Subject: Tiny wheeled robots for our swarm course

Hello,

Our university lab studies how insect-sized machines move over everyday surfaces. For this we need a tiny wheeled microrobot that runs with no cable attached. We use up or lose about ten a year, so please plan for 10 a year.

Each robot runs forward in a straight line on flat, dry office paper, indoors at room temperature. It needn't steer, reverse, sense anything or carry a load. We'd like at least 10 mm/s and at least 100 mm on one charge. It may simply stop when its energy is gone.

Our test channel and its lid leave room for a robot 20 mm long, 12 mm wide and 9 mm high, with everything that moves or sticks out. The balance and launcher we use are set up for insects, so the whole robot must stay under 150 mg.

We charge at the bench from a 3 V supply, through two adjustable needle probes that come down from above. A student should be able to recharge a robot in under a minute, without taking anything off it.

The budget is about 400 euros a robot for material, bought parts and outside work. Our own technicians can assemble it under a microscope, and their time isn't in that sum. There is no money for tooling, and we expect to change details from one batch to the next.

Please tell us openly what you can't be sure of before the first one runs.

Kind regards,
The lab manager

**Design reasoning**

## What 150 mg and 3 V leave to work with

At 130 mg the robot weighs 0.13 g × 9.81 = 1.28 mN. With about half of that on the driven wheels and a friction of 0.4, 8 mm wheels can pass 0.64 × 0.4 × 4 = 1.0 µN m to the paper. The drive needs little torque, but it must be very light and work from a falling voltage.

The height limit of 9 mm sets the wheel. At the stroke and rate chosen below, an 8 mm wheel gives 16 mm/s without slip. A 5 mm wheel gives 10 mm/s, with nothing left for slip. I take 8 mm.

## Choosing a drive and a store

| Choice | Taken | Alternative | Why it loses |
|---|---|---|---|
| Motor | Voice coil rocking a lever | Geared can motor, 4 × 8 mm | 100 mm³ at about 4 mg/mm³ is 400 mg |
| | | Piezo bender | Needs a high-voltage converter on a 3 V supply |
| Moving half | Magnet, 24 mg | Coil, 13 mg | Lighter, but its hair-fine leads would flex 20 times a second |
| Energy | Chip supercapacitor, 24 mg | Watch cell, 4.8 × 1.6 mm | 29 mm³ at about 4 mg/mm³ is 116 mg, and it can't be recharged in a minute |
| Axle support | Two plain bearings | The ratchet's own pawls | A dozen pawls at 0.9 mN/mm sink about 0.1 mm under 0.5 mN, over three times a tooth's height |

The 11 mF supercapacitor feeds 1,500 Ω of coil through its own 160 Ω. From 3 V to 1 V that lasts 1,660 × 0.011 × ln 3 = 20 s, a little less with the circuit's own draw. At 10 mm/s, 100 mm takes 10 s.

## Turning a 14 degree rock into rotation

The lever turns on the rear axle and points forward. Two toothed rings move with it and two stand on the base. Film pawls on the axle catch in all four. On the downstroke the lever's rings push the axle forward. On the upstroke they slip, and the standing rings hold it.

Each ring has 62 teeth and meets six pawls. Since 62 doesn't divide by six, pairs of opposite pawls catch in turn, every 360/186 = 1.94°. With 60 teeth all six would catch together, but only every 6°, and up to 6° of each stroke could be lost. The 14° stroke gains six or seven catches, 11.6° or 13.5°. At 20 Hz and a 4 mm radius that is 16 to 19 mm/s without slip.

Torque at the lever:

- **Lifting, at 1 V.** The magnet weighs 0.024 g × 9.81 × 9.15 mm = 2.2 µN m and the slipping ratchet drags up to 0.35. Behind the 160 Ω the coil gives an estimated 4.6 × 1,500/1,660 = 4.2 at the lower stop, so the lever should start right down to 1 V.
- **Driving down, at 3 V.** The coil gives at most 7.5 × 3 = 22.5 µN m, and the weight adds 2.2: about 25. Two pawls in each of two rows catch together. At an estimated 7.5 mN each, end-on, they bear 4 × 7.5 × 1.01 = 30 µN m if all share the load; two alone bear 15.

A pawl is 12.7 µm PET film, necked to 0.12 mm near its root so that it slips lightly, and 0.5 mm wide at its head. The ring presses it down 0.018 mm at a tooth's root and 0.048 mm on its tip.

## Keeping the magnet off the coil

The magnet is 1.6 mm across in a 1.9 mm bore, so 0.15 mm is free all round at rest. It travels on an arc, which leaves 0.11 mm at the tightest point. The bearings' play can take 0.05 mm of that. At rest the magnet stands 0.35 mm above the coil's middle; centred, it would feel no force.

An upright guide plate keeps the lever in its plane with a 0.1 mm slot, and the slot's ends are the two stops. At the upper stop the magnet still clears the plate by 0.21 mm.

## A chassis that places the working parts by one cut

The coil, the guide and the bearings locate in slots cut in one base plate, and the front axle's sleeve lies between folded lugs. The positions then come from the laser, not from the person gluing. The bearings stand 4.1 mm apart. Two hubs pressed on the shaft leave 0.05 mm of end play and square the wheels.

## Foil, film and tube without tooling

Ten robots a year and no tooling money rule out moulded wheels, and masks for etching would be paid for again at each change. Nearly everything is therefore cut flat by laser, or cut from tube and rod.

| Pieces | Material | Process | What it asks of the shape |
|---|---|---|---|
| Base, bearings | 0.05 mm aluminium 5052-H32 | Laser, folded | Reliefs beside folds, 0.05 mm bend radius |
| Lever, guide, coil supports, wheels | 0.05 mm aluminium 5052-H32 | Laser | Slots of 0.08 mm or more, rounded inner corners |
| Ratchet rings | 0.025 mm stainless 304 | Laser | Tooth roots rounded to 0.04 mm |
| Shaft, rear hubs, sleeve | PET tube | Cut on a mandrel | Plain tubes |
| Collars, front hubs | 0.2 mm PET | Laser | Plain washers |
| Pawl wraps | 12.7 µm PET | Laser, rolled warm | Only bridges and spine rolled; tabs stay flat |
| Supply wires | Phosphor bronze, tinned | Bent | 0.3 mm bend radius |
| Board | 0.06 mm FR4, copper on one side | Cut, hand-soldered | 5.5 × 5 mm rectangle |

Bought: the coil (1,536 turns, wound to order), N52 magnet, supercapacitor, 0.3 mm carbon rod and chip components. The chips aren't in the model yet, and must work down to 1 V.

Each rear wheel is a spoked disc with a six-armed star and a spiked rim glued on its outer face. That doubles the foil at the spokes and under the rim and keeps to one aluminium stock, at the price of extra glue joints.

## Charging from above, and wiring

The lever sweeps over the base and the board fills the space beneath it. The supercapacitor therefore hangs beside the chassis, pads up, where the probes reach it. This makes the robot 9.95 mm wide and moves its balance 24 × 4.75 / 130 = 0.9 mm to that side, well inside the 7 mm track.

Two spring wires carry the supercapacitor 0.12 mm above the floor. The probes press it down on the floor, and it lifts clear again. The coil's leads pass on either side of the guide plate and loop to the board. No wire crosses a moving joint. There is no fuse: the supercapacitor's resistance holds a short circuit to 3/160 A = 19 mA.

## Putting it together under a microscope

1. Glue the sleeve, guide and coil supports to the base.
2. Solder the supply wires to the board, then glue the board down, so that the heat stays away from the glue.
3. Glue in the coil, with the magnet waiting inside it in a shim sleeve. Solder the coil's leads to the board.
4. On a mandrel, build up shaft, lever, collars, pawls, rings, rods and bearings. Try the ratchets by hand before gluing their rods.
5. Pass the lever through the guide's slot and glue the bearings down.
6. Press on the rear hubs, glue the magnet to the lever and draw out the shim.
7. Fit the wheels, then the supercapacitor.

The supercapacitor can be unsoldered. The ratchet can't be opened without breaking glue, so a worn one means a new robot.

## Check against the brief

| Target | Verdict |
|---|---|
| 20 × 12 × 9 mm | Met: 17.1 × 9.95 × 8.04 mm, lever raised |
| Under 150 mg | Met at 130 mg, if undrawn chips, copper and glue stay within 15: the drawn pieces add up to about 115 |
| 10 mm/s on paper | To be tested: 16 to 19 mm/s without slip, but estimates at a friction of 0.4 run from 5 to 17. The low end misses, so the downstroke must change first |
| 100 mm on a charge | To be tested: estimated at 200 mm at a friction of 0.4, but just under 100 at 5 mm/s |
| 3 V probes from above, under a minute | Charging met: 5 × 160 × 0.011 = 9 s. Setting the probes in the other 51 s is to be timed |
| Forward only, untethered | Met: one-way ratchet, energy on board |
| Straight line | To be tested: both driven wheels share one axle, but the balance lies 0.9 mm to one side and the wheels slip; the drift must be worked out |
| 10 a year, no tooling | Met: no moulds or masks |
| 400 euros | Not costed; served by flat laser-cut foil, stock tube and rod, and chip parts. The wound coil works against it, so quotes are needed before release |

Weak spots still open:

- The coil's torque far exceeds the wheels' grip, so they spin on the downstroke. The spikes must bite, and the board must drive the downstroke more gently, which isn't worked out yet.
- The pawls have about a fifth in hand end-on, and their preload is hundredths of a millimetre. The gentler downstroke must stay below the 15 µN m that two can bear.
- The supercapacitor's 0.12 mm of clearance demands flat paper. If it drags, the supply wires must be bent higher.
- There is no switch, so the lever strokes while the robot charges, and the probes must hold it in place. If that doesn't suit you, the board needs a switch; please tell me.
- Many glue joints are smaller than 1 mm² and depend on the technician's hand.

design.py (build123d, millimetres) builds the pieces and their assembly, and ends with product, the parts list, where each made piece names the folder of its shop programs. Its other words: bodies: what moves as one, the first standing still; joins: how the copies of a body hold; joints: a tree, each at 0 in the pose drawn; flexible: thin and springy; stops: copies that meet at the end of a range; rolls: how it runs on the floor; cables: drawn only; order: each copy with the way it comes from, and how far; show: about six seconds of the product at work; along: threaded on before the wire is fixed; bends: pressed aside as the other moves; in_place: wound, tied or threaded where it sits; yearly: how many are made in a year; spec: the ratings, loads, sizes and flows of such a product; drives: what moves each axis.

FILE: design.py
"""Insect-scale rolling microrobot: a voice coil rocks a lever, and a double ratchet adds its strokes into rotation of the rear axle."""

import math

from build123d import *


# Stock and fits
FOIL = 0.05  # aluminium: chassis, lever and wheels
RING_FOIL = 0.025  # stainless steel: ratchet rings
FILM = 0.0127
SHEET = 0.2  # PET: collars and front hubs
ROD_D = 0.3  # pultruded carbon rod
KERF = 0.08  # the laser's finest focus, and so the narrowest slot
CORNER_R = KERF / 2  # inside corners of cut foil, and the reliefs beside tenons and folds
BEND_R = FOIL
GLUE_PLAY = 0.02  # across a glued seat
PRESS = 0.02  # collars and hubs are pushed on dry, so that no glue comes near a bearing
ROD_HOLE_D = ROD_D + GLUE_PLAY

# Wheels. A rear wheel is a spoked disc with a star of six spokes on its outer face; the star's tips centre the spiked rim.
TRACK = 7.0
WHEEL_D = 8.0
SPIKES = 45
SPIKE_ROOT_D = 7.35
RIM_BORE = 6.7
DISC_D = 7.4
WINDOW_D = 6.0
HUB_D = 2.8
SPOKES = 6
SPOKE_ANGLE = 16
FRONT_WHEEL_D = 3.5
FRONT_AXLE_LENGTH = 7.8
SLEEVE_D = 0.6
SLEEVE_BORE = 0.36
FRONT_HUB_D = 1.0  # squares the wheel and seals the sleeve off from its glue
FRONT_END_PLAY = 0.1  # set on a feeler
SLEEVE_LENGTH = TRACK - FOIL - 2 * SHEET - FRONT_END_PLAY
HUB_DROP_D, HUB_DROP_H = 0.9, 0.2

# Chassis. Its sizes count from the rear axle, along and square to the base plate; the front is -x.
BASE_FRONT, BASE_REAR, BASE_W = -13.2, 1.7, 5.0
BASE_TOP = -2.15
FRONT_AXLE_X = -11.45
FRONT_AXLE_Z = BASE_TOP + SLEEVE_D / 2
CRADLE_W, CRADLE_H = 0.4, 0.5  # two lugs folded up at each edge set the front axle square
TENON_W, TENON_H = 0.8, FOIL  # under each upright, flush with the base's underside
MORTISE_LENGTH = TENON_W + CORNER_R  # its round ends leave the tenon 0.01 either way
SUPPORT_Y = 2.05  # the rear axle's two bearings, on either side
SUPPORT_RING_W = 3.2
FOOT_LENGTH = BASE_W / 2 - SUPPORT_Y + FOIL / 2  # each bearing stands on two feet, folded outward and glued flat
KNEE = BASE_TOP + FOIL + BEND_R

# Rear axle. The bearings and the lever run on the bare tube, so the pawls carry torque only.
SHAFT_D = 2.0
SHAFT_WALL = 0.05
SHAFT_LENGTH = 7.2
BEARING_BORE = SHAFT_D + 0.05
END_PLAY = 0.05  # of the axle between its hubs and of the lever between its collars, set on a feeler
COLLAR_D = 2.4  # one on each side of the lever
COLLAR_Y = (FOIL + END_PLAY + SHEET) / 2
REAR_HUB_D = 2.3
REAR_HUB_LENGTH = (TRACK - END_PLAY - FOIL) / 2 - FOIL - SUPPORT_Y  # from the bearing to the wheel, which it squares

# Pawls. At the bottom of a tooth a tab is still pressed down by 0.018, and on its tip by 0.048: with up to 0.02 too little
# reach it still bites the whole tooth. A tab gives 0.9 mN a mm sideways and bears 7.5 mN end-on.
TABS = 6  # in each of four rows, drawn unbent
TAB_REACH, TAB_LENGTH = 0.75, 0.82  # from the root to the slot's floor, which bears on the teeth, and to the ears
ROOT_W = 0.3  # root and head are wide against buckling; the neck lies between them, where an end load hardly bends the tab
NECK_W, NECK_LENGTH = 0.1, 0.2  # PET is stiffer than polyimide, so the tab is necked to slip lightly
HEAD_W, HEAD_END, TIP_W = 0.5, 0.65, 0.36  # past the head's end its slanted sides lead the ring on
TAB_SLOT_W = 0.2  # its floor is flat over the axle's end play
ROW_PITCH = 1.1
WRAP_R = (SHAFT_D + GLUE_PLAY) / 2  # inside, on 10 um of dry transfer adhesive, which can't creep under the tabs
WRAP_W = 1.7
WRAP_Y = COLLAR_Y + (SHEET + WRAP_W) / 2  # each wrap lies against a collar
SPINE_W = 0.35  # between the two rows, clear of the heads

# Ratchet rings. The teeth don't divide among the six tabs, so opposite tabs catch pair after pair, three times a tooth,
# whatever their reach and however a ring is clocked.
TEETH, TOOTH_H = 62, 0.03
TOOTH_TIP_D = 2.44
CATCH = 360 / math.lcm(TEETH, TABS)  # degrees from one catch to the next
INPUT_RING_D = 3.6
FIXED_RING_W = 3.4
TIE_RODS, TIE_ROD_LENGTH = 3, 2.0  # they centre one pair of rings on the lever's bore, the other on the far bearing
ROD_CIRCLE, LUG_D = 3.2, 0.7
MARK_D, MARK_ANGLE = 0.2, 30  # a nick at the upper rear of each ring tells which way its teeth face
INPUT_ROD_Y, FIXED_ROD_Y = -0.85, 1.4

# Lever and guide
STROKE = 14  # degrees, upward from level: 12 of work, and more than one catch of overtravel
ADVANCE = (STROKE // CATCH - 1) * CATCH  # the least that a stroke turns the axle
LEVER_TIP, LEVER_TAIL = -10.25, 1.3
LEVER_LOW, LEVER_DEPTH = 1.05, 0.9
GUIDE_X, GUIDE_W, GUIDE_TOP = -7.6, 2.0, 4.3
SLOT_W = 0.1
SLOT_END = 0.003  # what the lever's corners take of each rounded end
SLOT_TOP = (LEVER_LOW + LEVER_DEPTH) / math.cos(math.radians(STROKE)) + (FOIL / 2 - GUIDE_X) * math.tan(math.radians(STROKE))

# Voice coil. The magnet's arc leaves 0.11 of the air gap, and the two bearings' play takes 0.05 of that.
COIL_X = -9.15  # the rising magnet swings toward the guide plate, and the overtravel needs room there
COIL_D, COIL_BORE, COIL_H = 2.45, 1.9, 1.6
COIL_CROWN, COIL_EDGE_R = 0.05, 0.08  # the winding bulges in the middle
COIL_OHMS = 1500
MAGNET_D, MAGNET_H, MAGNET_EDGE = 1.6, 1.6, 0.05  # inside the coil
MAGNET_DROP_D, MAGNET_DROP_H = 1.2, 0.25
MAGNET_SEAT_W, MAGNET_SEAT_H = 1.7, 0.1  # a notch in the lever's edge, which takes a magnet 0.05 over size
MAGNET_TOP = LEVER_LOW + MAGNET_SEAT_H
COIL_SUPPORT_W, COIL_SUPPORT_H = 2.7, 1.35  # at rest the magnet stands 0.35 above the coil's middle; centred, it would feel no force
PILOT_H, PILOT_LEAD = 0.2, 0.05  # a step on both supports centres the coil by its bore
COIL_Z = BASE_TOP + COIL_SUPPORT_H

# Board and supply
BOARD_T = 0.06
BOARD_FRONT, BOARD_REAR = -7.4, -1.9  # clear of the guide plate and of the rings by more than its outline strays
BOARD_TOP = BASE_TOP + BOARD_T
PLUS_PAD, MINUS_PAD = (-6.8, -1.05), (-4.05, -1.75)
COIL_PADS = (-6.3, -1.02), (-5.8, 1.42)
VOLTS, CAP_OHMS = 3, 160
CAP_L, CAP_W = 3.2, 2.5
CAP_CASE_H, CAP_SEAL_H, CAP_LID_H = 0.6, 0.2, 0.1
CAP_STEP, CAP_CORNER = 0.1, 0.15
CAP_NOTCH_W, CAP_NOTCH_H = 0.9, 0.4  # the plated notch in each end
CAP_X, CAP_Y, CAP_TOP = -6.4, -4.75, -2.7
CAP_PAD_PITCH = 1.8
SOLDER_D, SOLDER_H, SOLDER_Y = 0.8, 0.2, -4.9
WIRE_D, WIRE_BEND_R = 0.1, 0.3  # spring wire: the probes press the supercapacitor on the floor, and it lifts clear again
WIRE_LANDING_Y = -4.2
LEAD_D = 0.03

ON_BOARD, ON_CAP = BOARD_TOP + WIRE_D / 2, CAP_TOP + WIRE_D / 2
PLUS_X, MINUS_X = CAP_X - CAP_PAD_PITCH / 2, CAP_X + CAP_PAD_PITCH / 2
PLUS_WIRE = [(*PLUS_PAD, ON_BOARD), (-7.45, -2.6, ON_BOARD), (PLUS_X, WIRE_LANDING_Y, ON_CAP), (PLUS_X, SOLDER_Y, ON_CAP)]
MINUS_WIRE = [(*MINUS_PAD, ON_BOARD), (-4.25, -2.65, ON_BOARD), (-5.55, -3.4, -2.3), (MINUS_X, WIRE_LANDING_Y, ON_CAP), (MINUS_X, SOLDER_Y, ON_CAP)]

# The coil's leads pass on either side of the guide plate and loop down to their pads: (point, heading).
LEAD_EXIT = (COIL_D + LEAD_D) / 2 * math.sqrt(0.5)
COIL_LEADS = [
    [((COIL_X + LEAD_EXIT, -LEAD_EXIT, 0.35), (1, -1, 0)), ((GUIDE_X, -1.15, 0.25), (1, 0, -0.3)), ((-6.4, -1.1, -0.3), (1, 0, -0.4)),
     ((-5.6, -1.0, -0.6), (1, 0, 0)), ((-4.9, -0.8, -0.45), (1, 1, 0.5)), ((-5.2, -0.4, -0.5), (-1, 0, -0.4)), ((-6.0, -0.9, -1.1), (-1, -0.5, -1)),
     ((*COIL_PADS[0], BOARD_TOP), (0, 0, -1))],
    [((COIL_X + LEAD_EXIT, LEAD_EXIT, -0.3), (1, 1, 0)), ((GUIDE_X, 1.15, -0.5), (1, 0, -0.8)), ((-6.9, 1.2, -1.3), (1, 0, 0)),
     ((-6.45, 1.25, -0.9), (0, 0, 1)), ((-6.15, 1.35, -0.55), (1, 0, 0)), ((-5.8, 1.42, -1.0), (0, 0, -1)), ((*COIL_PADS[1], BOARD_TOP), (0, 0, -1))],
]

# The rear wheel stands on two spikes, and the small front wheels let the chassis lean forward by about 2 degrees.
AXLE_Z = WHEEL_D / 2 * math.cos(math.pi / SPIKES)
PITCH = math.degrees(math.asin((AXLE_Z - FRONT_WHEEL_D / 2) / math.hypot(FRONT_AXLE_X, FRONT_AXLE_Z)) - math.atan(FRONT_AXLE_Z / FRONT_AXLE_X))
CHASSIS = Pos(0, 0, AXLE_Z) * Rot(0, -PITCH, 0)


def polar(r, degrees):
    return r * math.cos(math.radians(degrees)), r * math.sin(math.radians(degrees))


def pair(middle):
    """Where the two rings of one ratchet lie along the shaft."""
    return middle - ROW_PITCH / 2, middle + ROW_PITCH / 2


def rod_places():
    return [polar(ROD_CIRCLE / 2, 90 + k * 360 / TIE_RODS) for k in range(TIE_RODS)]


def ratchet_bore():
    """Saw teeth. Each gullet is a round catch, which stops a tab when the shaft tries to turn backward, and a ramp up to the next tip."""
    tip_r, root_r = TOOTH_TIP_D / 2, TOOTH_TIP_D / 2 + TOOTH_H
    centre_r = root_r - CORNER_R
    root_angle = math.degrees(math.acos((centre_r**2 + tip_r**2 - CORNER_R**2) / (2 * centre_r * tip_r)))
    centre, next_tip = Vector(polar(centre_r, root_angle)), Vector(polar(tip_r, 360 / TEETH))
    onward = next_tip - centre
    ramp_foot = centre + onward.normalized().rotate(Axis.Z, -math.degrees(math.acos(CORNER_R / onward.length))) * CORNER_R
    with BuildLine() as tooth:
        ThreePointArc((tip_r, 0), polar(root_r, root_angle), ramp_foot)
        Line(ramp_foot, next_tip)
    with BuildSketch() as sketch:
        make_face([edge.rotate(Axis.Z, k * 360 / TEETH) for k in range(TEETH) for edge in tooth.edges()])
    return sketch.sketch


def lugged(outline, places):
    """An outline with a lug round each of these tie rods, and the holes for all three."""
    with BuildSketch() as sketch:
        add(outline)
        with Locations(*[Location((x, y), math.degrees(math.atan2(-y, -x))) for x, y in places]):
            Circle(LUG_D / 2)
        fillet(sketch.vertices(Select.LAST), CORNER_R)
        with Locations(*rod_places()):
            Circle(ROD_HOLE_D / 2, mode=Mode.SUBTRACT)
    return sketch.sketch


def beside(x, y, width):
    """Where the two reliefs lie at the root of a tenon or a fold."""
    return [(x + side * (width / 2 + CORNER_R), y) for side in (-1, 1)]


def tenoned(outline, edge, seat):
    """An upright's outline with a tenon from its lower edge down through the plate at seat."""
    with BuildSketch() as sketch:
        add(outline)
        with Locations((0, edge)):
            Rectangle(TENON_W, edge - seat + TENON_H, align=(Align.CENTER, Align.MAX))
        with Locations(*beside(0, edge, TENON_W)):
            Circle(CORNER_R, mode=Mode.SUBTRACT)
    return sketch.sketch


def arch(width, edge):
    """A standing ring's outline: a round top about the shaft, and straight sides down to its lower edge."""
    with BuildSketch() as sketch:
        with BuildLine():
            Polyline((-width / 2, 0), (-width / 2, edge), (width / 2, edge), (width / 2, 0))
            ThreePointArc((width / 2, 0), (0, width / 2), (-width / 2, 0))
        make_face()
    return sketch.sketch


def fold(x, y, side, width, height):
    """A strip of foil that leaves an edge at y toward that side, and is folded up square."""
    with BuildPart() as part:
        with BuildSketch(Plane((x, y, 0), x_dir=(0, side, 0), z_dir=(side, 0, 0))):
            with Locations((0, BEND_R + FOIL)):
                Circle(BEND_R + FOIL)
                Circle(BEND_R, mode=Mode.SUBTRACT)
                Rectangle(height, height, align=(Align.MIN, Align.MAX), mode=Mode.INTERSECT)
            with Locations((BEND_R, BEND_R + FOIL)):
                Rectangle(FOIL, height - BEND_R - FOIL, align=(Align.MIN, Align.MIN))
        extrude(amount=width / 2, both=True)
    return part.part


def cradle_folds():
    return [(FRONT_AXLE_X + end * (SLEEVE_D + GLUE_PLAY + CRADLE_W) / 2, side * BASE_W / 2, side, CRADLE_W, CRADLE_H) for side in (-1, 1) for end in (-1, 1)]


def foot_folds(width):
    foot_w = (width - TENON_W) / 2 - KERF
    return [(end * (width - foot_w) / 2, KNEE, -1, foot_w, FOOT_LENGTH) for end in (-1, 1)]


def make_base_plate():
    """One cut places the bearings, the coil and the guide by their mortises, and the front axle by its cradle."""
    lugs = [fold(*lug) for lug in cradle_folds()]
    with BuildPart() as part:
        with BuildSketch():
            with Locations((BASE_FRONT, 0)):
                Rectangle(BASE_REAR - BASE_FRONT, BASE_W, align=(Align.MIN, Align.CENTER))
            with Locations((0, -SUPPORT_Y), (0, SUPPORT_Y), (COIL_X, 0)):
                SlotOverall(MORTISE_LENGTH, KERF, mode=Mode.SUBTRACT)
            with Locations((GUIDE_X, 0)):
                SlotOverall(MORTISE_LENGTH, KERF, rotation=90, mode=Mode.SUBTRACT)
            with Locations(*[place for x, y, *_ in cradle_folds() for place in beside(x, y, CRADLE_W)]):
                Circle(CORNER_R, mode=Mode.SUBTRACT)
        extrude(amount=FOIL)
        add(lugs)
    return part.part


def make_guide_plate():
    with BuildSketch() as blade:
        with Locations((0, BASE_TOP)):
            Rectangle(GUIDE_W, GUIDE_TOP - BASE_TOP, align=(Align.CENTER, Align.MIN))
    outline = tenoned(blade.sketch, BASE_TOP, BASE_TOP)
    with BuildPart() as part:
        with BuildSketch():
            add(outline)
            # The slot's ends are the lever's two stops.
            with Locations((0, (LEVER_LOW + SLOT_TOP) / 2)):
                RectangleRounded(SLOT_W, SLOT_TOP - LEVER_LOW + 2 * SLOT_END, CORNER_R, mode=Mode.SUBTRACT)
        extrude(amount=FOIL)
    return part.part


def coil_seat():
    """The outline of both coil supports: two shoulders, and between them the pilot, undercut for the coil's sharp edge."""
    pilot_w = COIL_BORE - GLUE_PLAY
    with BuildSketch() as sketch:
        Rectangle(COIL_SUPPORT_W, COIL_SUPPORT_H, align=(Align.CENTER, Align.MIN))
        Rectangle(pilot_w, COIL_SUPPORT_H + PILOT_H, align=(Align.CENTER, Align.MIN))
        chamfer(sketch.vertices().group_by(Axis.Y)[-1], PILOT_LEAD)
        with Locations(*[(side * pilot_w / 2, COIL_SUPPORT_H + CORNER_R) for side in (-1, 1)]):
            Circle(CORNER_R, mode=Mode.SUBTRACT)
    return sketch.sketch


def make_coil_support():
    """Stands along the chassis; the cross plate drops into its halving slot."""
    outline = tenoned(coil_seat(), 0, 0)
    with BuildPart() as part:
        with BuildSketch():
            add(outline)
            with Locations((0, COIL_SUPPORT_H)):
                SlotOverall(COIL_SUPPORT_H, KERF, rotation=90, mode=Mode.SUBTRACT)
        extrude(amount=FOIL)
    return part.part


def make_cross_plate():
    outline = coil_seat()
    with BuildPart() as part:
        with BuildSketch():
            add(outline)
            SlotOverall(COIL_SUPPORT_H + 2 * GLUE_PLAY, KERF, rotation=90, mode=Mode.SUBTRACT)
        extrude(amount=FOIL)
    return part.part


def bearing(outline, width):
    """One of the rear axle's bearings: its tenon places it, and its two feet hold it upright."""
    wall, feet = tenoned(outline, KNEE, BASE_TOP), [fold(*foot) for foot in foot_folds(width)]
    with BuildPart() as part:
        with BuildSketch():
            add(wall)
            Circle(BEARING_BORE / 2, mode=Mode.SUBTRACT)
        extrude(amount=FOIL)
        add(feet)
    return part.part


def make_support_ring():
    return bearing(arch(SUPPORT_RING_W, KNEE), SUPPORT_RING_W)


def make_ratchet_support():
    """The far bearing, which also carries the fixed rings' tie rods"""
    return bearing(lugged(arch(FIXED_RING_W, KNEE), rod_places()), FIXED_RING_W)


def ratchet_ring(outline, d):
    body, teeth = lugged(outline, rod_places()), ratchet_bore()
    with BuildPart() as part:
        with BuildSketch():
            add(body)
            add(teeth, mode=Mode.SUBTRACT)
            with Locations(polar(d / 2, MARK_ANGLE)):
                Circle(MARK_D / 2, mode=Mode.SUBTRACT)
        extrude(amount=RING_FOIL)
    return part.part


def make_fixed_ring():
    """The tie rods place it; its lower edge is then glued to the base, and braces the far bearing."""
    return ratchet_ring(arch(FIXED_RING_W, BASE_TOP + GLUE_PLAY), FIXED_RING_W)


def make_input_ring():
    with BuildSketch() as disc:
        Circle(INPUT_RING_D / 2)
    return ratchet_ring(disc.sketch, INPUT_RING_D)


def make_lever():
    """Its eye runs on the shaft, and carries the input rings' tie rods."""
    with BuildSketch() as arm:
        with Locations((LEVER_TIP, LEVER_LOW)):
            Rectangle(LEVER_TAIL - LEVER_TIP, LEVER_DEPTH, align=(Align.MIN, Align.MIN))
        with Locations(Rot(0, 0, 90)):
            Circle(INPUT_RING_D / 2)
        fillet(arm.vertices(Select.LAST), CORNER_R)
    outline = lugged(arm.sketch, rod_places()[1:])
    with BuildPart() as part:
        with BuildSketch():
            add(outline)
            Circle(BEARING_BORE / 2, mode=Mode.SUBTRACT)
            with Locations((COIL_X, MAGNET_TOP)):
                RectangleRounded(MAGNET_SEAT_W, 2 * MAGNET_SEAT_H, CORNER_R, align=(Align.CENTER, Align.MAX), mode=Mode.SUBTRACT)
        extrude(amount=FOIL)
    return part.part


def spoked(d, window_d):
    half = 180 / SPOKES - SPOKE_ANGLE / 2
    with BuildSketch() as window:
        Circle(window_d / 2)
        Circle(HUB_D / 2, mode=Mode.SUBTRACT)
        Polygon((0, 0), polar(window_d, 90 - half), polar(window_d, 90 + half), align=None, mode=Mode.INTERSECT)
        fillet(window.vertices(), CORNER_R)
    with BuildPart() as part:
        with BuildSketch():
            Circle(d / 2)
            Circle((SHAFT_D + GLUE_PLAY) / 2, mode=Mode.SUBTRACT)
            with PolarLocations(0, SPOKES):
                add(window.sketch, mode=Mode.SUBTRACT)
        extrude(amount=FOIL)
    return part.part


def make_spoked_disc():
    return spoked(DISC_D, WINDOW_D)


def make_spoke_star():
    return spoked(RIM_BORE - GLUE_PLAY, DISC_D)


def make_spiked_rim():
    corners = [polar((SPIKE_ROOT_D if k % 2 else WHEEL_D) / 2, 90 + k * 180 / SPIKES) for k in range(2 * SPIKES)]
    with BuildPart() as part:
        with BuildSketch() as sketch:
            Polygon(*corners, align=None)
            fillet(sketch.vertices().sort_by_distance((0, 0, 0))[:SPIKES], CORNER_R)
            Circle(RIM_BORE / 2, mode=Mode.SUBTRACT)
        extrude(amount=FOIL)
    return part.part


def make_front_wheel():
    with BuildPart() as part:
        with BuildSketch():
            Circle(FRONT_WHEEL_D / 2)
            Circle(ROD_HOLE_D / 2, mode=Mode.SUBTRACT)
        extrude(amount=FOIL)
    return part.part


def tube(d, bore, length):
    with BuildPart() as part:
        with BuildSketch():
            Circle(d / 2)
            Circle(bore / 2, mode=Mode.SUBTRACT)
        extrude(amount=length / 2, both=True)
    return part.part


def make_shaft():
    return tube(SHAFT_D, SHAFT_D - 2 * SHAFT_WALL, SHAFT_LENGTH)


def make_axle_sleeve():
    return tube(SLEEVE_D, SLEEVE_BORE, SLEEVE_LENGTH)


def make_rear_hub():
    return tube(REAR_HUB_D, SHAFT_D - PRESS, REAR_HUB_LENGTH)


def washer(d, bore):
    with BuildPart() as part:
        with BuildSketch():
            Circle(d / 2)
            Circle(bore / 2, mode=Mode.SUBTRACT)
        extrude(amount=SHEET)
    return part.part


def make_collar():
    return washer(COLLAR_D, SHAFT_D - PRESS)


def make_front_hub():
    return washer(FRONT_HUB_D, ROD_D - PRESS)


def tab_outline():
    """From the root out along one side of the neck, round the slotted head and back."""
    half = [(0, ROOT_W / 2), (NECK_LENGTH, NECK_W / 2), (NECK_LENGTH + (HEAD_W - NECK_W) / 2, HEAD_W / 2), (HEAD_END, HEAD_W / 2),
            (TAB_LENGTH, TIP_W / 2), (TAB_LENGTH, TAB_SLOT_W / 2), (TAB_REACH, TAB_SLOT_W / 2)]
    return half + [(x, -y) for x, y in reversed(half)]


def make_pawl_wrap():
    """Film stuck round the shaft: six bridges on a spine. Each bridge carries two tabs that stand out along its tangent,
    and the slot in each tip straddles a ring."""
    per_mm = math.degrees(1 / (WRAP_R + FILM / 2))
    window_end, tab_end = (TAB_LENGTH + KERF) * per_mm, TAB_LENGTH * per_mm
    with BuildPart() as window:
        with BuildSketch(Plane.XY.offset(SPINE_W / 2), Plane.XY.offset(-SPINE_W / 2 - WRAP_W)):
            Polygon((0, 0), polar(SHAFT_D, -window_end), (SHAFT_D, 0), align=None)
        extrude(amount=WRAP_W)
    with BuildPart() as tabs:
        with BuildSketch(Plane.YZ.offset(WRAP_R)) as plan:
            with Locations(*[(0, row) for row in pair(0)]):
                Polygon(*[(-x, y) for x, y in tab_outline()], align=None)
            fillet([v for v in plan.vertices() if any(math.isclose(v.X, -x) for x in (NECK_LENGTH, TAB_REACH))], CORNER_R)
        extrude(amount=FILM)
    with BuildPart() as part:
        with BuildSketch():
            Circle(WRAP_R + FILM)
            Circle(WRAP_R, mode=Mode.SUBTRACT)
            # The seam lies behind the last tabs.
            Polygon((0, 0), polar(SHAFT_D, 360 / TABS - window_end), polar(SHAFT_D, 360 / TABS - tab_end), align=None, mode=Mode.SUBTRACT)
        extrude(amount=WRAP_W / 2, both=True)
        with PolarLocations(0, TABS):
            add(window.part, mode=Mode.SUBTRACT)
            add(tabs.part)
    return part.part


def rod(length):
    with BuildPart() as part:
        Cylinder(ROD_D / 2, length)
    return part.part


def make_tie_rod():
    return rod(TIE_ROD_LENGTH)


def make_front_axle():
    return rod(FRONT_AXLE_LENGTH)


def make_coil():
    end_r = COIL_D / 2 - COIL_CROWN
    with BuildPart() as part:
        with BuildSketch(Plane.XZ) as winding:
            with BuildLine():
                Polyline((end_r, 0), (COIL_BORE / 2, 0), (COIL_BORE / 2, COIL_H), (end_r, COIL_H))
                ThreePointArc((end_r, COIL_H), (COIL_D / 2, COIL_H / 2), (end_r, 0))
            make_face()
            fillet(winding.vertices().group_by(Axis.X)[-1], COIL_EDGE_R)
        revolve(axis=Axis.Z)
    return part.part


def make_magnet():
    with BuildPart() as part:
        Cylinder(MAGNET_D / 2, MAGNET_H, align=(Align.CENTER, Align.CENTER, Align.MIN))
        chamfer(part.edges().filter_by(GeomType.CIRCLE), MAGNET_EDGE)
    return part.part


def dome(d, h):
    """A drop of glue or solder, standing on z = 0."""
    with BuildPart() as part:
        with BuildSketch(Plane.XZ):
            with BuildLine():
                Polyline((0, h), (0, 0), (d / 2, 0))
                TangentArc((0, h), (d / 2, 0), tangent=(1, 0))
            make_face()
        revolve(axis=Axis.Z)
    return part.part


def make_hub_glue():
    drop = dome(HUB_DROP_D, HUB_DROP_H)
    with BuildPart() as part:
        add(drop)
        Hole(ROD_D / 2)
    return part.part


def make_magnet_glue():
    """One of the two fillets beside the lever."""
    drop = dome(MAGNET_DROP_D, MAGNET_DROP_H)
    with BuildPart() as part:
        add(drop)
        split(bisect_by=Plane.XZ.offset(FOIL / 2))
    return part.part


def make_solder_bead():
    drop = dome(SOLDER_D, SOLDER_H)
    with BuildPart() as part:
        add(drop)
        with BuildSketch(Plane.XZ):
            with Locations((0, WIRE_D / 2)):
                Circle(WIRE_D / 2)
                Rectangle(WIRE_D, WIRE_D, align=(Align.CENTER, Align.MAX))
        extrude(amount=-SOLDER_D, mode=Mode.SUBTRACT)
    return part.part


def board_outline():
    w = BASE_W / 2
    return [(BOARD_FRONT, -w), (BOARD_REAR, -w), (BOARD_REAR, w), (BOARD_FRONT, w)]


def make_drive_board():
    with BuildPart() as part:
        with BuildSketch():
            Polygon(*board_outline(), align=None)
        extrude(amount=BOARD_T)
    return part.part


def make_supercapacitor():
    """The ceramic case, pads up on z = 0."""
    with BuildPart() as part:
        with BuildSketch() as plan:
            Rectangle(CAP_L, CAP_W)
            with Locations(*plan.vertices()):
                Circle(CAP_CORNER, mode=Mode.SUBTRACT)
        extrude(amount=-CAP_CASE_H)
        with BuildSketch():
            with GridLocations(CAP_L, 0, 2, 1):
                SlotOverall(CAP_NOTCH_W, 2 * CAP_STEP, rotation=90)
        extrude(amount=-CAP_NOTCH_H, mode=Mode.SUBTRACT)
    return part.part


def make_supercapacitor_lid():
    """The metal seal ring, with the lid welded on it."""
    with BuildPart() as part:
        with BuildSketch():
            RectangleRounded(CAP_L - 2 * CAP_STEP, CAP_W - 2 * CAP_STEP, 2 * CAP_CORNER)
        extrude(amount=-CAP_SEAL_H)
        with BuildSketch(Plane.XY.offset(-CAP_SEAL_H)):
            RectangleRounded(CAP_L - 3 * CAP_STEP, CAP_W - 3 * CAP_STEP, 2 * CAP_CORNER)
        extrude(amount=-CAP_LID_H)
    return part.part


def wire(route):
    """A bent wire, its origin at the end that lies on the board."""
    points = [Vector(p) - Vector(route[0]) for p in route]
    with BuildPart() as part:
        with BuildLine() as path:
            last = points[0]
            for a, b, c in zip(points, points[1:], points[2:]):
                into, out = (b - a).normalized(), (c - b).normalized()
                setback = WIRE_BEND_R * math.tan(math.radians(into.get_angle(out)) / 2)
                Line(last, b - into * setback)
                last = b + out * setback
                TangentArc(b - into * setback, last, tangent=into)
            Line(last, points[-1])
        with BuildSketch(Plane(points[0], z_dir=points[1])):
            Circle(WIRE_D / 2)
        sweep(path=path.wire())
    return part.part


def make_plus_wire():
    return wire(PLUS_WIRE)


def make_minus_wire():
    return wire(MINUS_WIRE)


def along(x, y, z, thickness=0):
    """Stands a flat piece along the chassis, its middle plane at y."""
    return CHASSIS * Pos(x, y + thickness / 2, z) * Rot(90, 0, 0)


def across(x, z):
    """Stands a piece of foil across the chassis, its middle plane at x."""
    return CHASSIS * Pos(x - FOIL / 2, 0, z) * Rot(0, 0, 90) * Rot(90, 0, 0)


def point(x, y, z):
    """A point of the chassis, in the product's frame."""
    return list((CHASSIS * Pos(x, y, z)).position)


def way(x, y, z):
    return list(Vector(x, y, z).rotate(Axis.Y, -PITCH))


if __name__ == "__main__":
    fixed_ring, input_ring, wrap, tie_rod = make_fixed_ring(), make_input_ring(), make_pawl_wrap(), make_tie_rod()
    collar, rear_hub, front_hub = make_collar(), make_rear_hub(), make_front_hub()
    disc, star, rim, front_wheel = make_spoked_disc(), make_spoke_star(), make_spiked_rim(), make_front_wheel()
    hub_glue, magnet_glue, solder = make_hub_glue(), make_magnet_glue(), make_solder_bead()
    # Two opposite tabs of each row stand in the catches of their ring.
    engaged = Rot(0, 0, math.degrees(math.atan(TAB_REACH / WRAP_R)))
    assembly = Compound(children=[
        CHASSIS * Pos(0, 0, BASE_TOP - FOIL) * make_base_plate(),  # Base plate-1
        across(GUIDE_X, 0) * make_guide_plate(),  # Guide plate-1
        along(COIL_X, 0, BASE_TOP, FOIL) * make_coil_support(),  # Coil support-1
        across(COIL_X, BASE_TOP) * make_cross_plate(),  # Cross plate-1
        CHASSIS * Pos(COIL_X, 0, COIL_Z) * make_coil(),  # Coil-1
        along(0, -SUPPORT_Y, 0, FOIL) * make_support_ring(),  # Support ring-1
        along(0, SUPPORT_Y, 0, -FOIL) * Rot(0, 180, 0) * make_ratchet_support(),  # Ratchet support-1
        *[along(0, y, 0, RING_FOIL) * fixed_ring for y in pair(WRAP_Y)],  # Fixed ratchet ring
        *[along(x, FIXED_ROD_Y, z) * tie_rod for x, z in rod_places()],  # Tie rod
        *[along(0, y, 0, RING_FOIL) * input_ring for y in pair(-WRAP_Y)],  # Input ratchet ring
        *[along(x, INPUT_ROD_Y, z) * tie_rod for x, z in rod_places()],  # Tie rod
        along(0, 0, 0, FOIL) * make_lever(),  # Lever-1
        CHASSIS * Pos(COIL_X, 0, MAGNET_TOP - MAGNET_H) * make_magnet(),  # Magnet-1
        *[CHASSIS * Pos(COIL_X, 0, MAGNET_TOP) * Rot(0, 0, turn) * magnet_glue for turn in (0, 180)],  # Magnet glue
        along(0, 0, 0) * make_shaft(),  # Shaft-1
        *[along(0, side * COLLAR_Y, 0, SHEET) * collar for side in (-1, 1)],  # Collar
        *[along(0, side * WRAP_Y, 0) * engaged * wrap for side in (-1, 1)],  # Pawl wrap
        *[along(0, side * ((TRACK - REAR_HUB_LENGTH) / 2 - FOIL), 0) * rear_hub for side in (-1, 1)],  # Rear hub
        *[along(0, side * (TRACK - FOIL) / 2, 0, FOIL) * disc for side in (-1, 1)],  # Spoked disc
        *[along(0, side * (TRACK + FOIL) / 2, 0, FOIL) * star for side in (-1, 1)],  # Spoke star
        *[Pos(0, (side * (TRACK + FOIL) + FOIL) / 2, AXLE_Z) * Rot(90, 0, 0) * rim for side in (-1, 1)],  # Spiked rim
        along(FRONT_AXLE_X, 0, FRONT_AXLE_Z) * make_axle_sleeve(),  # Axle sleeve-1
        along(FRONT_AXLE_X, 0, FRONT_AXLE_Z) * make_front_axle(),  # Front axle-1
        *[along(FRONT_AXLE_X, side * (TRACK - FOIL - SHEET) / 2, FRONT_AXLE_Z, SHEET) * front_hub for side in (-1, 1)],  # Front hub
        *[along(FRONT_AXLE_X, side * TRACK / 2, FRONT_AXLE_Z, FOIL) * front_wheel for side in (-1, 1)],  # Front wheel
        *[CHASSIS * Pos(FRONT_AXLE_X, side * (TRACK + FOIL) / 2, FRONT_AXLE_Z) * Rot(-90 * side, 0, 0) * hub_glue for side in (-1, 1)],  # Hub glue
        CHASSIS * Pos(0, 0, BASE_TOP) * make_drive_board(),  # Drive board-1
        CHASSIS * Pos(PLUS_WIRE[0]) * make_plus_wire(),  # Plus wire-1
        CHASSIS * Pos(MINUS_WIRE[0]) * make_minus_wire(),  # Minus wire-1
        CHASSIS * Pos(CAP_X, CAP_Y, CAP_TOP) * make_supercapacitor(),  # Supercapacitor-1
        CHASSIS * Pos(CAP_X, CAP_Y, CAP_TOP - CAP_CASE_H) * make_supercapacitor_lid(),  # Supercapacitor lid-1
        *[CHASSIS * Pos(x, SOLDER_Y, CAP_TOP) * solder for x in (PLUS_X, MINUS_X)],  # Solder bead
    ])


def copies(name, *numbers):
    return [f"{name}-{n}" for n in numbers]


def made(folder, material, finish):
    return {"folder": folder, "material": material, "finish": finish}


def put(copy, source, travel):
    return {"put": [copy] if isinstance(copy, str) else copy, "from": source, "travel": travel}


ALUMINIUM, STEEL, BRONZE, AMBER = "aluminium 5052-H32", "stainless steel 304", "phosphor bronze", "#a8480f plastic"
SUPERCAPACITOR = f"chip supercapacitor 11 mF 3.3 V, {CAP_OHMS} ohm, {CAP_L} x {CAP_W}"
UP, NEAR, FAR = way(0, 0, 1), [0, -1, 0], [0, 1, 0]
HERTZ = 20
SHOW_STROKES = 15

product = {
    "name": "Insect-scale rolling microrobot",
    "yearly": 10,
    "pieces": {
        "Base plate": made("base_plate", ALUMINIUM, "aluminium"),
        "Guide plate": made("guide_plate", ALUMINIUM, "aluminium"),
        "Coil support": made("coil_support", ALUMINIUM, "aluminium"),
        "Cross plate": made("cross_plate", ALUMINIUM, "aluminium"),
        "Support ring": made("support_ring", ALUMINIUM, "aluminium"),
        "Ratchet support": made("ratchet_support", ALUMINIUM, "aluminium"),
        "Lever": made("lever", ALUMINIUM, "aluminium"),
        "Spoked disc": made("spoked_disc", ALUMINIUM, "aluminium"),
        "Spoke star": made("spoke_star", ALUMINIUM, "aluminium"),
        "Spiked rim": made("spiked_rim", ALUMINIUM, "aluminium"),
        "Front wheel": made("front_wheel", ALUMINIUM, "aluminium"),
        "Fixed ratchet ring": made("fixed_ring", STEEL, "stainless steel"),
        "Input ratchet ring": made("input_ring", STEEL, "stainless steel"),
        "Shaft": made("shaft", "PET", AMBER),
        "Collar": made("collar", "PET", "clear"),
        "Rear hub": made("rear_hub", "PET", AMBER),
        "Front hub": made("front_hub", "PET", "clear"),
        "Axle sleeve": made("axle_sleeve", "PET", AMBER),
        "Pawl wrap": {**made("pawl_wrap", "PET", "#c9781a plastic"), "flexible": True},
        "Plus wire": made("plus_wire", BRONZE, "tin"),
        "Minus wire": made("minus_wire", BRONZE, "tin"),
        "Drive board": made("drive_board", "FR4", "#b98a1e plastic"),
        "Tie rod": {"bought": f"pultruded carbon-fibre pin {ROD_D} x {TIE_ROD_LENGTH}", "material": "carbon fibre", "finish": "black plastic", "grams": 0.0002},
        "Front axle": {"bought": f"pultruded carbon-fibre pin {ROD_D} x {FRONT_AXLE_LENGTH}", "material": "carbon fibre", "finish": "black plastic", "grams": 0.00085},
        "Coil": {"bought": f"voice coil, air-cored, 1536 turns of 12 um self-bonding wire, {COIL_OHMS} ohm, {VOLTS} V", "material": "copper", "finish": "copper", "grams": 0.013},
        "Magnet": {"bought": f"NdFeB N52 disc magnet {MAGNET_D} x {MAGNET_H}, axial, nickel-plated", "material": "NdFeB", "finish": "nickel", "grams": 0.024},
        "Supercapacitor": {"bought": SUPERCAPACITOR, "material": "ceramic", "finish": "#3b3739 plastic", "grams": 0.017},
        "Supercapacitor lid": {"bought": SUPERCAPACITOR, "material": "Kovar", "finish": "gold", "grams": 0.0071},
        "Solder bead": {"bought": "solder paste SAC305, one bead", "material": "tin", "finish": "tin", "grams": 0.0004},
        "Hub glue": {"bought": "cyanoacrylate resin, one drop", "material": "resin", "finish": "#5f645f plastic", "grams": 0.0001},
        "Magnet glue": {"bought": "cyanoacrylate resin, one fillet", "material": "resin", "finish": "#44463c plastic", "grams": 0.0001},
    },
    "bodies": {
        "chassis": ["Base plate-1"],
        "lever": ["Lever-1", "Magnet-1", *copies("Magnet glue", 1, 2), *copies("Input ratchet ring", 1, 2), *copies("Tie rod", 4, 5, 6)],
        "rear axle": ["Shaft-1", *[c for name in ("Collar", "Pawl wrap", "Rear hub", "Spoked disc", "Spoke star", "Spiked rim") for c in copies(name, 1, 2)]],
        "front axle": ["Front axle-1", *[c for name in ("Front hub", "Front wheel", "Hub glue") for c in copies(name, 1, 2)]],
    },
    "joins": [
        *[[c, "Base plate-1", "glue"] for c in ("Guide plate-1", "Coil support-1", "Cross plate-1", "Support ring-1", "Ratchet support-1", "Drive board-1", "Axle sleeve-1", *copies("Fixed ratchet ring", 1, 2))],
        ["Coil-1", "Coil support-1", "glue"],
        ["Coil-1", "Cross plate-1", "glue"],
        *[[r, plate, "glue"] for r in copies("Tie rod", 1, 2, 3) for plate in (*copies("Fixed ratchet ring", 1, 2), "Ratchet support-1")],
        *[[r, plate, "glue"] for r in copies("Tie rod", 4, 5, 6) for plate in (*copies("Input ratchet ring", 1, 2), "Lever-1")],
        ["Magnet-1", "Lever-1", "glue"],
        *[[drop, "Magnet-1", "glue"] for drop in copies("Magnet glue", 1, 2)],  # each fillet wets the lever too
        *[[c, "Shaft-1", "press"] for name in ("Collar", "Rear hub") for c in copies(name, 1, 2)],
        *[[c, "Shaft-1", "glue"] for name in ("Pawl wrap", "Spoked disc", "Spoke star") for c in copies(name, 1, 2)],
        *[[f"Spoked disc-{n}", f"{name}-{n}", "glue"] for n in (1, 2) for name in ("Rear hub", "Spoke star", "Spiked rim")],
        *[[c, "Front axle-1", "press"] for c in copies("Front hub", 1, 2)],
        *[[f"Front wheel-{n}", c, "glue"] for n in (1, 2) for c in ("Front axle-1", f"Front hub-{n}", f"Hub glue-{n}")],
        *[[a, b, "solder"] for n, w in ((1, "Plus wire-1"), (2, "Minus wire-1")) for a, b in ((w, "Drive board-1"), (w, f"Solder bead-{n}"), (f"Solder bead-{n}", "Supercapacitor-1"))],
    ],
    "joints": [
        {"name": "rear axle", "type": "hinge", "on": "chassis", "moves": "rear axle", "at": point(0, 0, 0), "axis": NEAR},
        # The lever turns on the shaft, whose axis the two bearings fix in the chassis.
        {"name": "lever", "type": "hinge", "on": "chassis", "moves": "lever", "at": point(0, 0, 0), "axis": FAR, "range": [0, STROKE]},
        {"name": "front axle", "type": "hinge", "on": "chassis", "moves": "front axle", "at": point(FRONT_AXLE_X, 0, FRONT_AXLE_Z), "axis": NEAR},
    ],
    "stops": [{"joint": "lever", "at": angle, "between": ["Lever-1", "Guide plate-1"]} for angle in (0, STROKE)],
    # The voice coil is the only motor, and the double ratchet is its gearing to the rear axle. Downstroke: coil, magnet,
    # lever, input rings, the tabs end-on, shaft, wheels. Upstroke: the input rings slip over their tabs while the fixed
    # rings hold the shaft. A stroke gains six or seven catches, 11.6 or 13.5 degrees, and the robot coasts on between strokes:
    # a slipping ratchet drags 0.2 to 0.35 uN m, and the wheels grip with 1 at a friction of 0.4.
    # The coil gives 4.6 uN m a volt at the lower stop, 7.5 at best and 5 over the stroke; lever and magnet weigh 2.2.
    "drives": [{"joint": "lever", "by": ["Coil-1", "Magnet-1"], "rated": 5e-6, "peak": 18e-6, "speed": 2 * STROKE * HERTZ}],
    "bends": [[f"Pawl wrap-{n}", ring] for n, name in ((1, "Input ratchet ring"), (2, "Fixed ratchet ring")) for ring in copies(name, 1, 2)],
    # The lever drives the rear axle through the ratchet, one way only
    "rolls": {"along": [-1, 0, 0], "wheels": [["rear axle", *copies("Spiked rim", 1, 2)], ["front axle", *copies("Front wheel", 1, 2)]], "driven_by": "rear axle"},
    # One rail: the supercapacitor, charged by probes on its solder beads, 3 V falling to 1 V, 2 mA at most into the coil.
    # It reaches the board by the plus and minus wires (J1, J2). The only load is the coil: U2 is its H-bridge, and its
    # two leads end on J3 and J4. There is no brake, encoder, sensor or stop button; the robot stops below 1 V.
    # Nor is there a fuse: the supercapacitor's own resistance holds a short circuit to 19 mA.
    "cables": [{"d": LEAD_D, "finish": "copper", "through": [["chassis", point(*at), way(*heading)] for at, heading in lead]} for lead in COIL_LEADS],
    "order": [
        {"put": ["Base plate-1"]},
        put("Axle sleeve-1", UP, 2),
        put("Guide plate-1", UP, 2),
        put("Coil support-1", UP, 7),
        put("Cross plate-1", UP, 7),
        # The wires are soldered on before the board is glued down, which keeps the heat from the glue.
        {"group": "circuit", "steps": [{"put": ["Drive board-1"]}, put(["Plus wire-1", "Minus wire-1"], UP, 2)]},
        put("@circuit", UP, 7),
        # The magnet waits in the coil in a shim sleeve, which centres it; once it is glued, the lever is lifted and the shim drawn out.
        {"group": "actuator", "steps": [{"put": ["Coil-1"]}, put("Magnet-1", UP, 2)]},
        put("@actuator", UP, 6),
        {"group": "ratchets", "steps": [
            {"put": ["Shaft-1"]},
            put("Collar-1", NEAR, 4),
            put("Lever-1", FAR, 4),
            put("Collar-2", FAR, 4),
            put("Pawl wrap-1", NEAR, 4),
            put("Pawl wrap-2", FAR, 4),
            put("Input ratchet ring-2", NEAR, 4),
            put("Input ratchet ring-1", NEAR, 3),
            put(copies("Tie rod", 4, 5, 6), NEAR, 4),
            put("Fixed ratchet ring-1", FAR, 4),
            put("Fixed ratchet ring-2", FAR, 3),
            put("Ratchet support-1", FAR, 2),
            put(copies("Tie rod", 1, 2, 3), FAR, 4),
            put("Support ring-1", NEAR, 2),
        ]},
        {"put": ["@ratchets"], "path": [way(0, 0, 0.3), way(13, 0, 0)]},
        put("Rear hub-1", NEAR, 2), put("Rear hub-2", FAR, 2),
        *[{"put": [drop], "in_place": "poured"} for drop in copies("Magnet glue", 1, 2)],
        *[step for n, side in ((1, NEAR), (2, FAR)) for step in (
            {"group": f"rear wheel {n}", "steps": [{"put": [f"Spoked disc-{n}"]}, put(f"Spoke star-{n}", side, 1), put(f"Spiked rim-{n}", side, 1)]},
            put(f"@rear wheel {n}", side, 1))],
        put("Front axle-1", FAR, 8),
        put("Front hub-1", NEAR, 2), put("Front hub-2", FAR, 2),
        put("Front wheel-1", NEAR, 1), put("Front wheel-2", FAR, 1),
        {"put": copies("Hub glue", 1, 2), "in_place": "poured"},
        put(["Supercapacitor-1", "Supercapacitor lid-1"], NEAR, 3),
        {"put": copies("Solder bead", 1, 2), "in_place": "poured"},
    ],
    "show": [step for n in range(1, SHOW_STROKES + 1) for step in (
        {"move": {"lever": STROKE}, "seconds": 0.2},
        {"move": {"lever": 0, "rear axle": n * ADVANCE}, "seconds": 0.2})],
    "spec": {"size": [18, None, 8], "grams": 0.13, "volts": VOLTS},
}
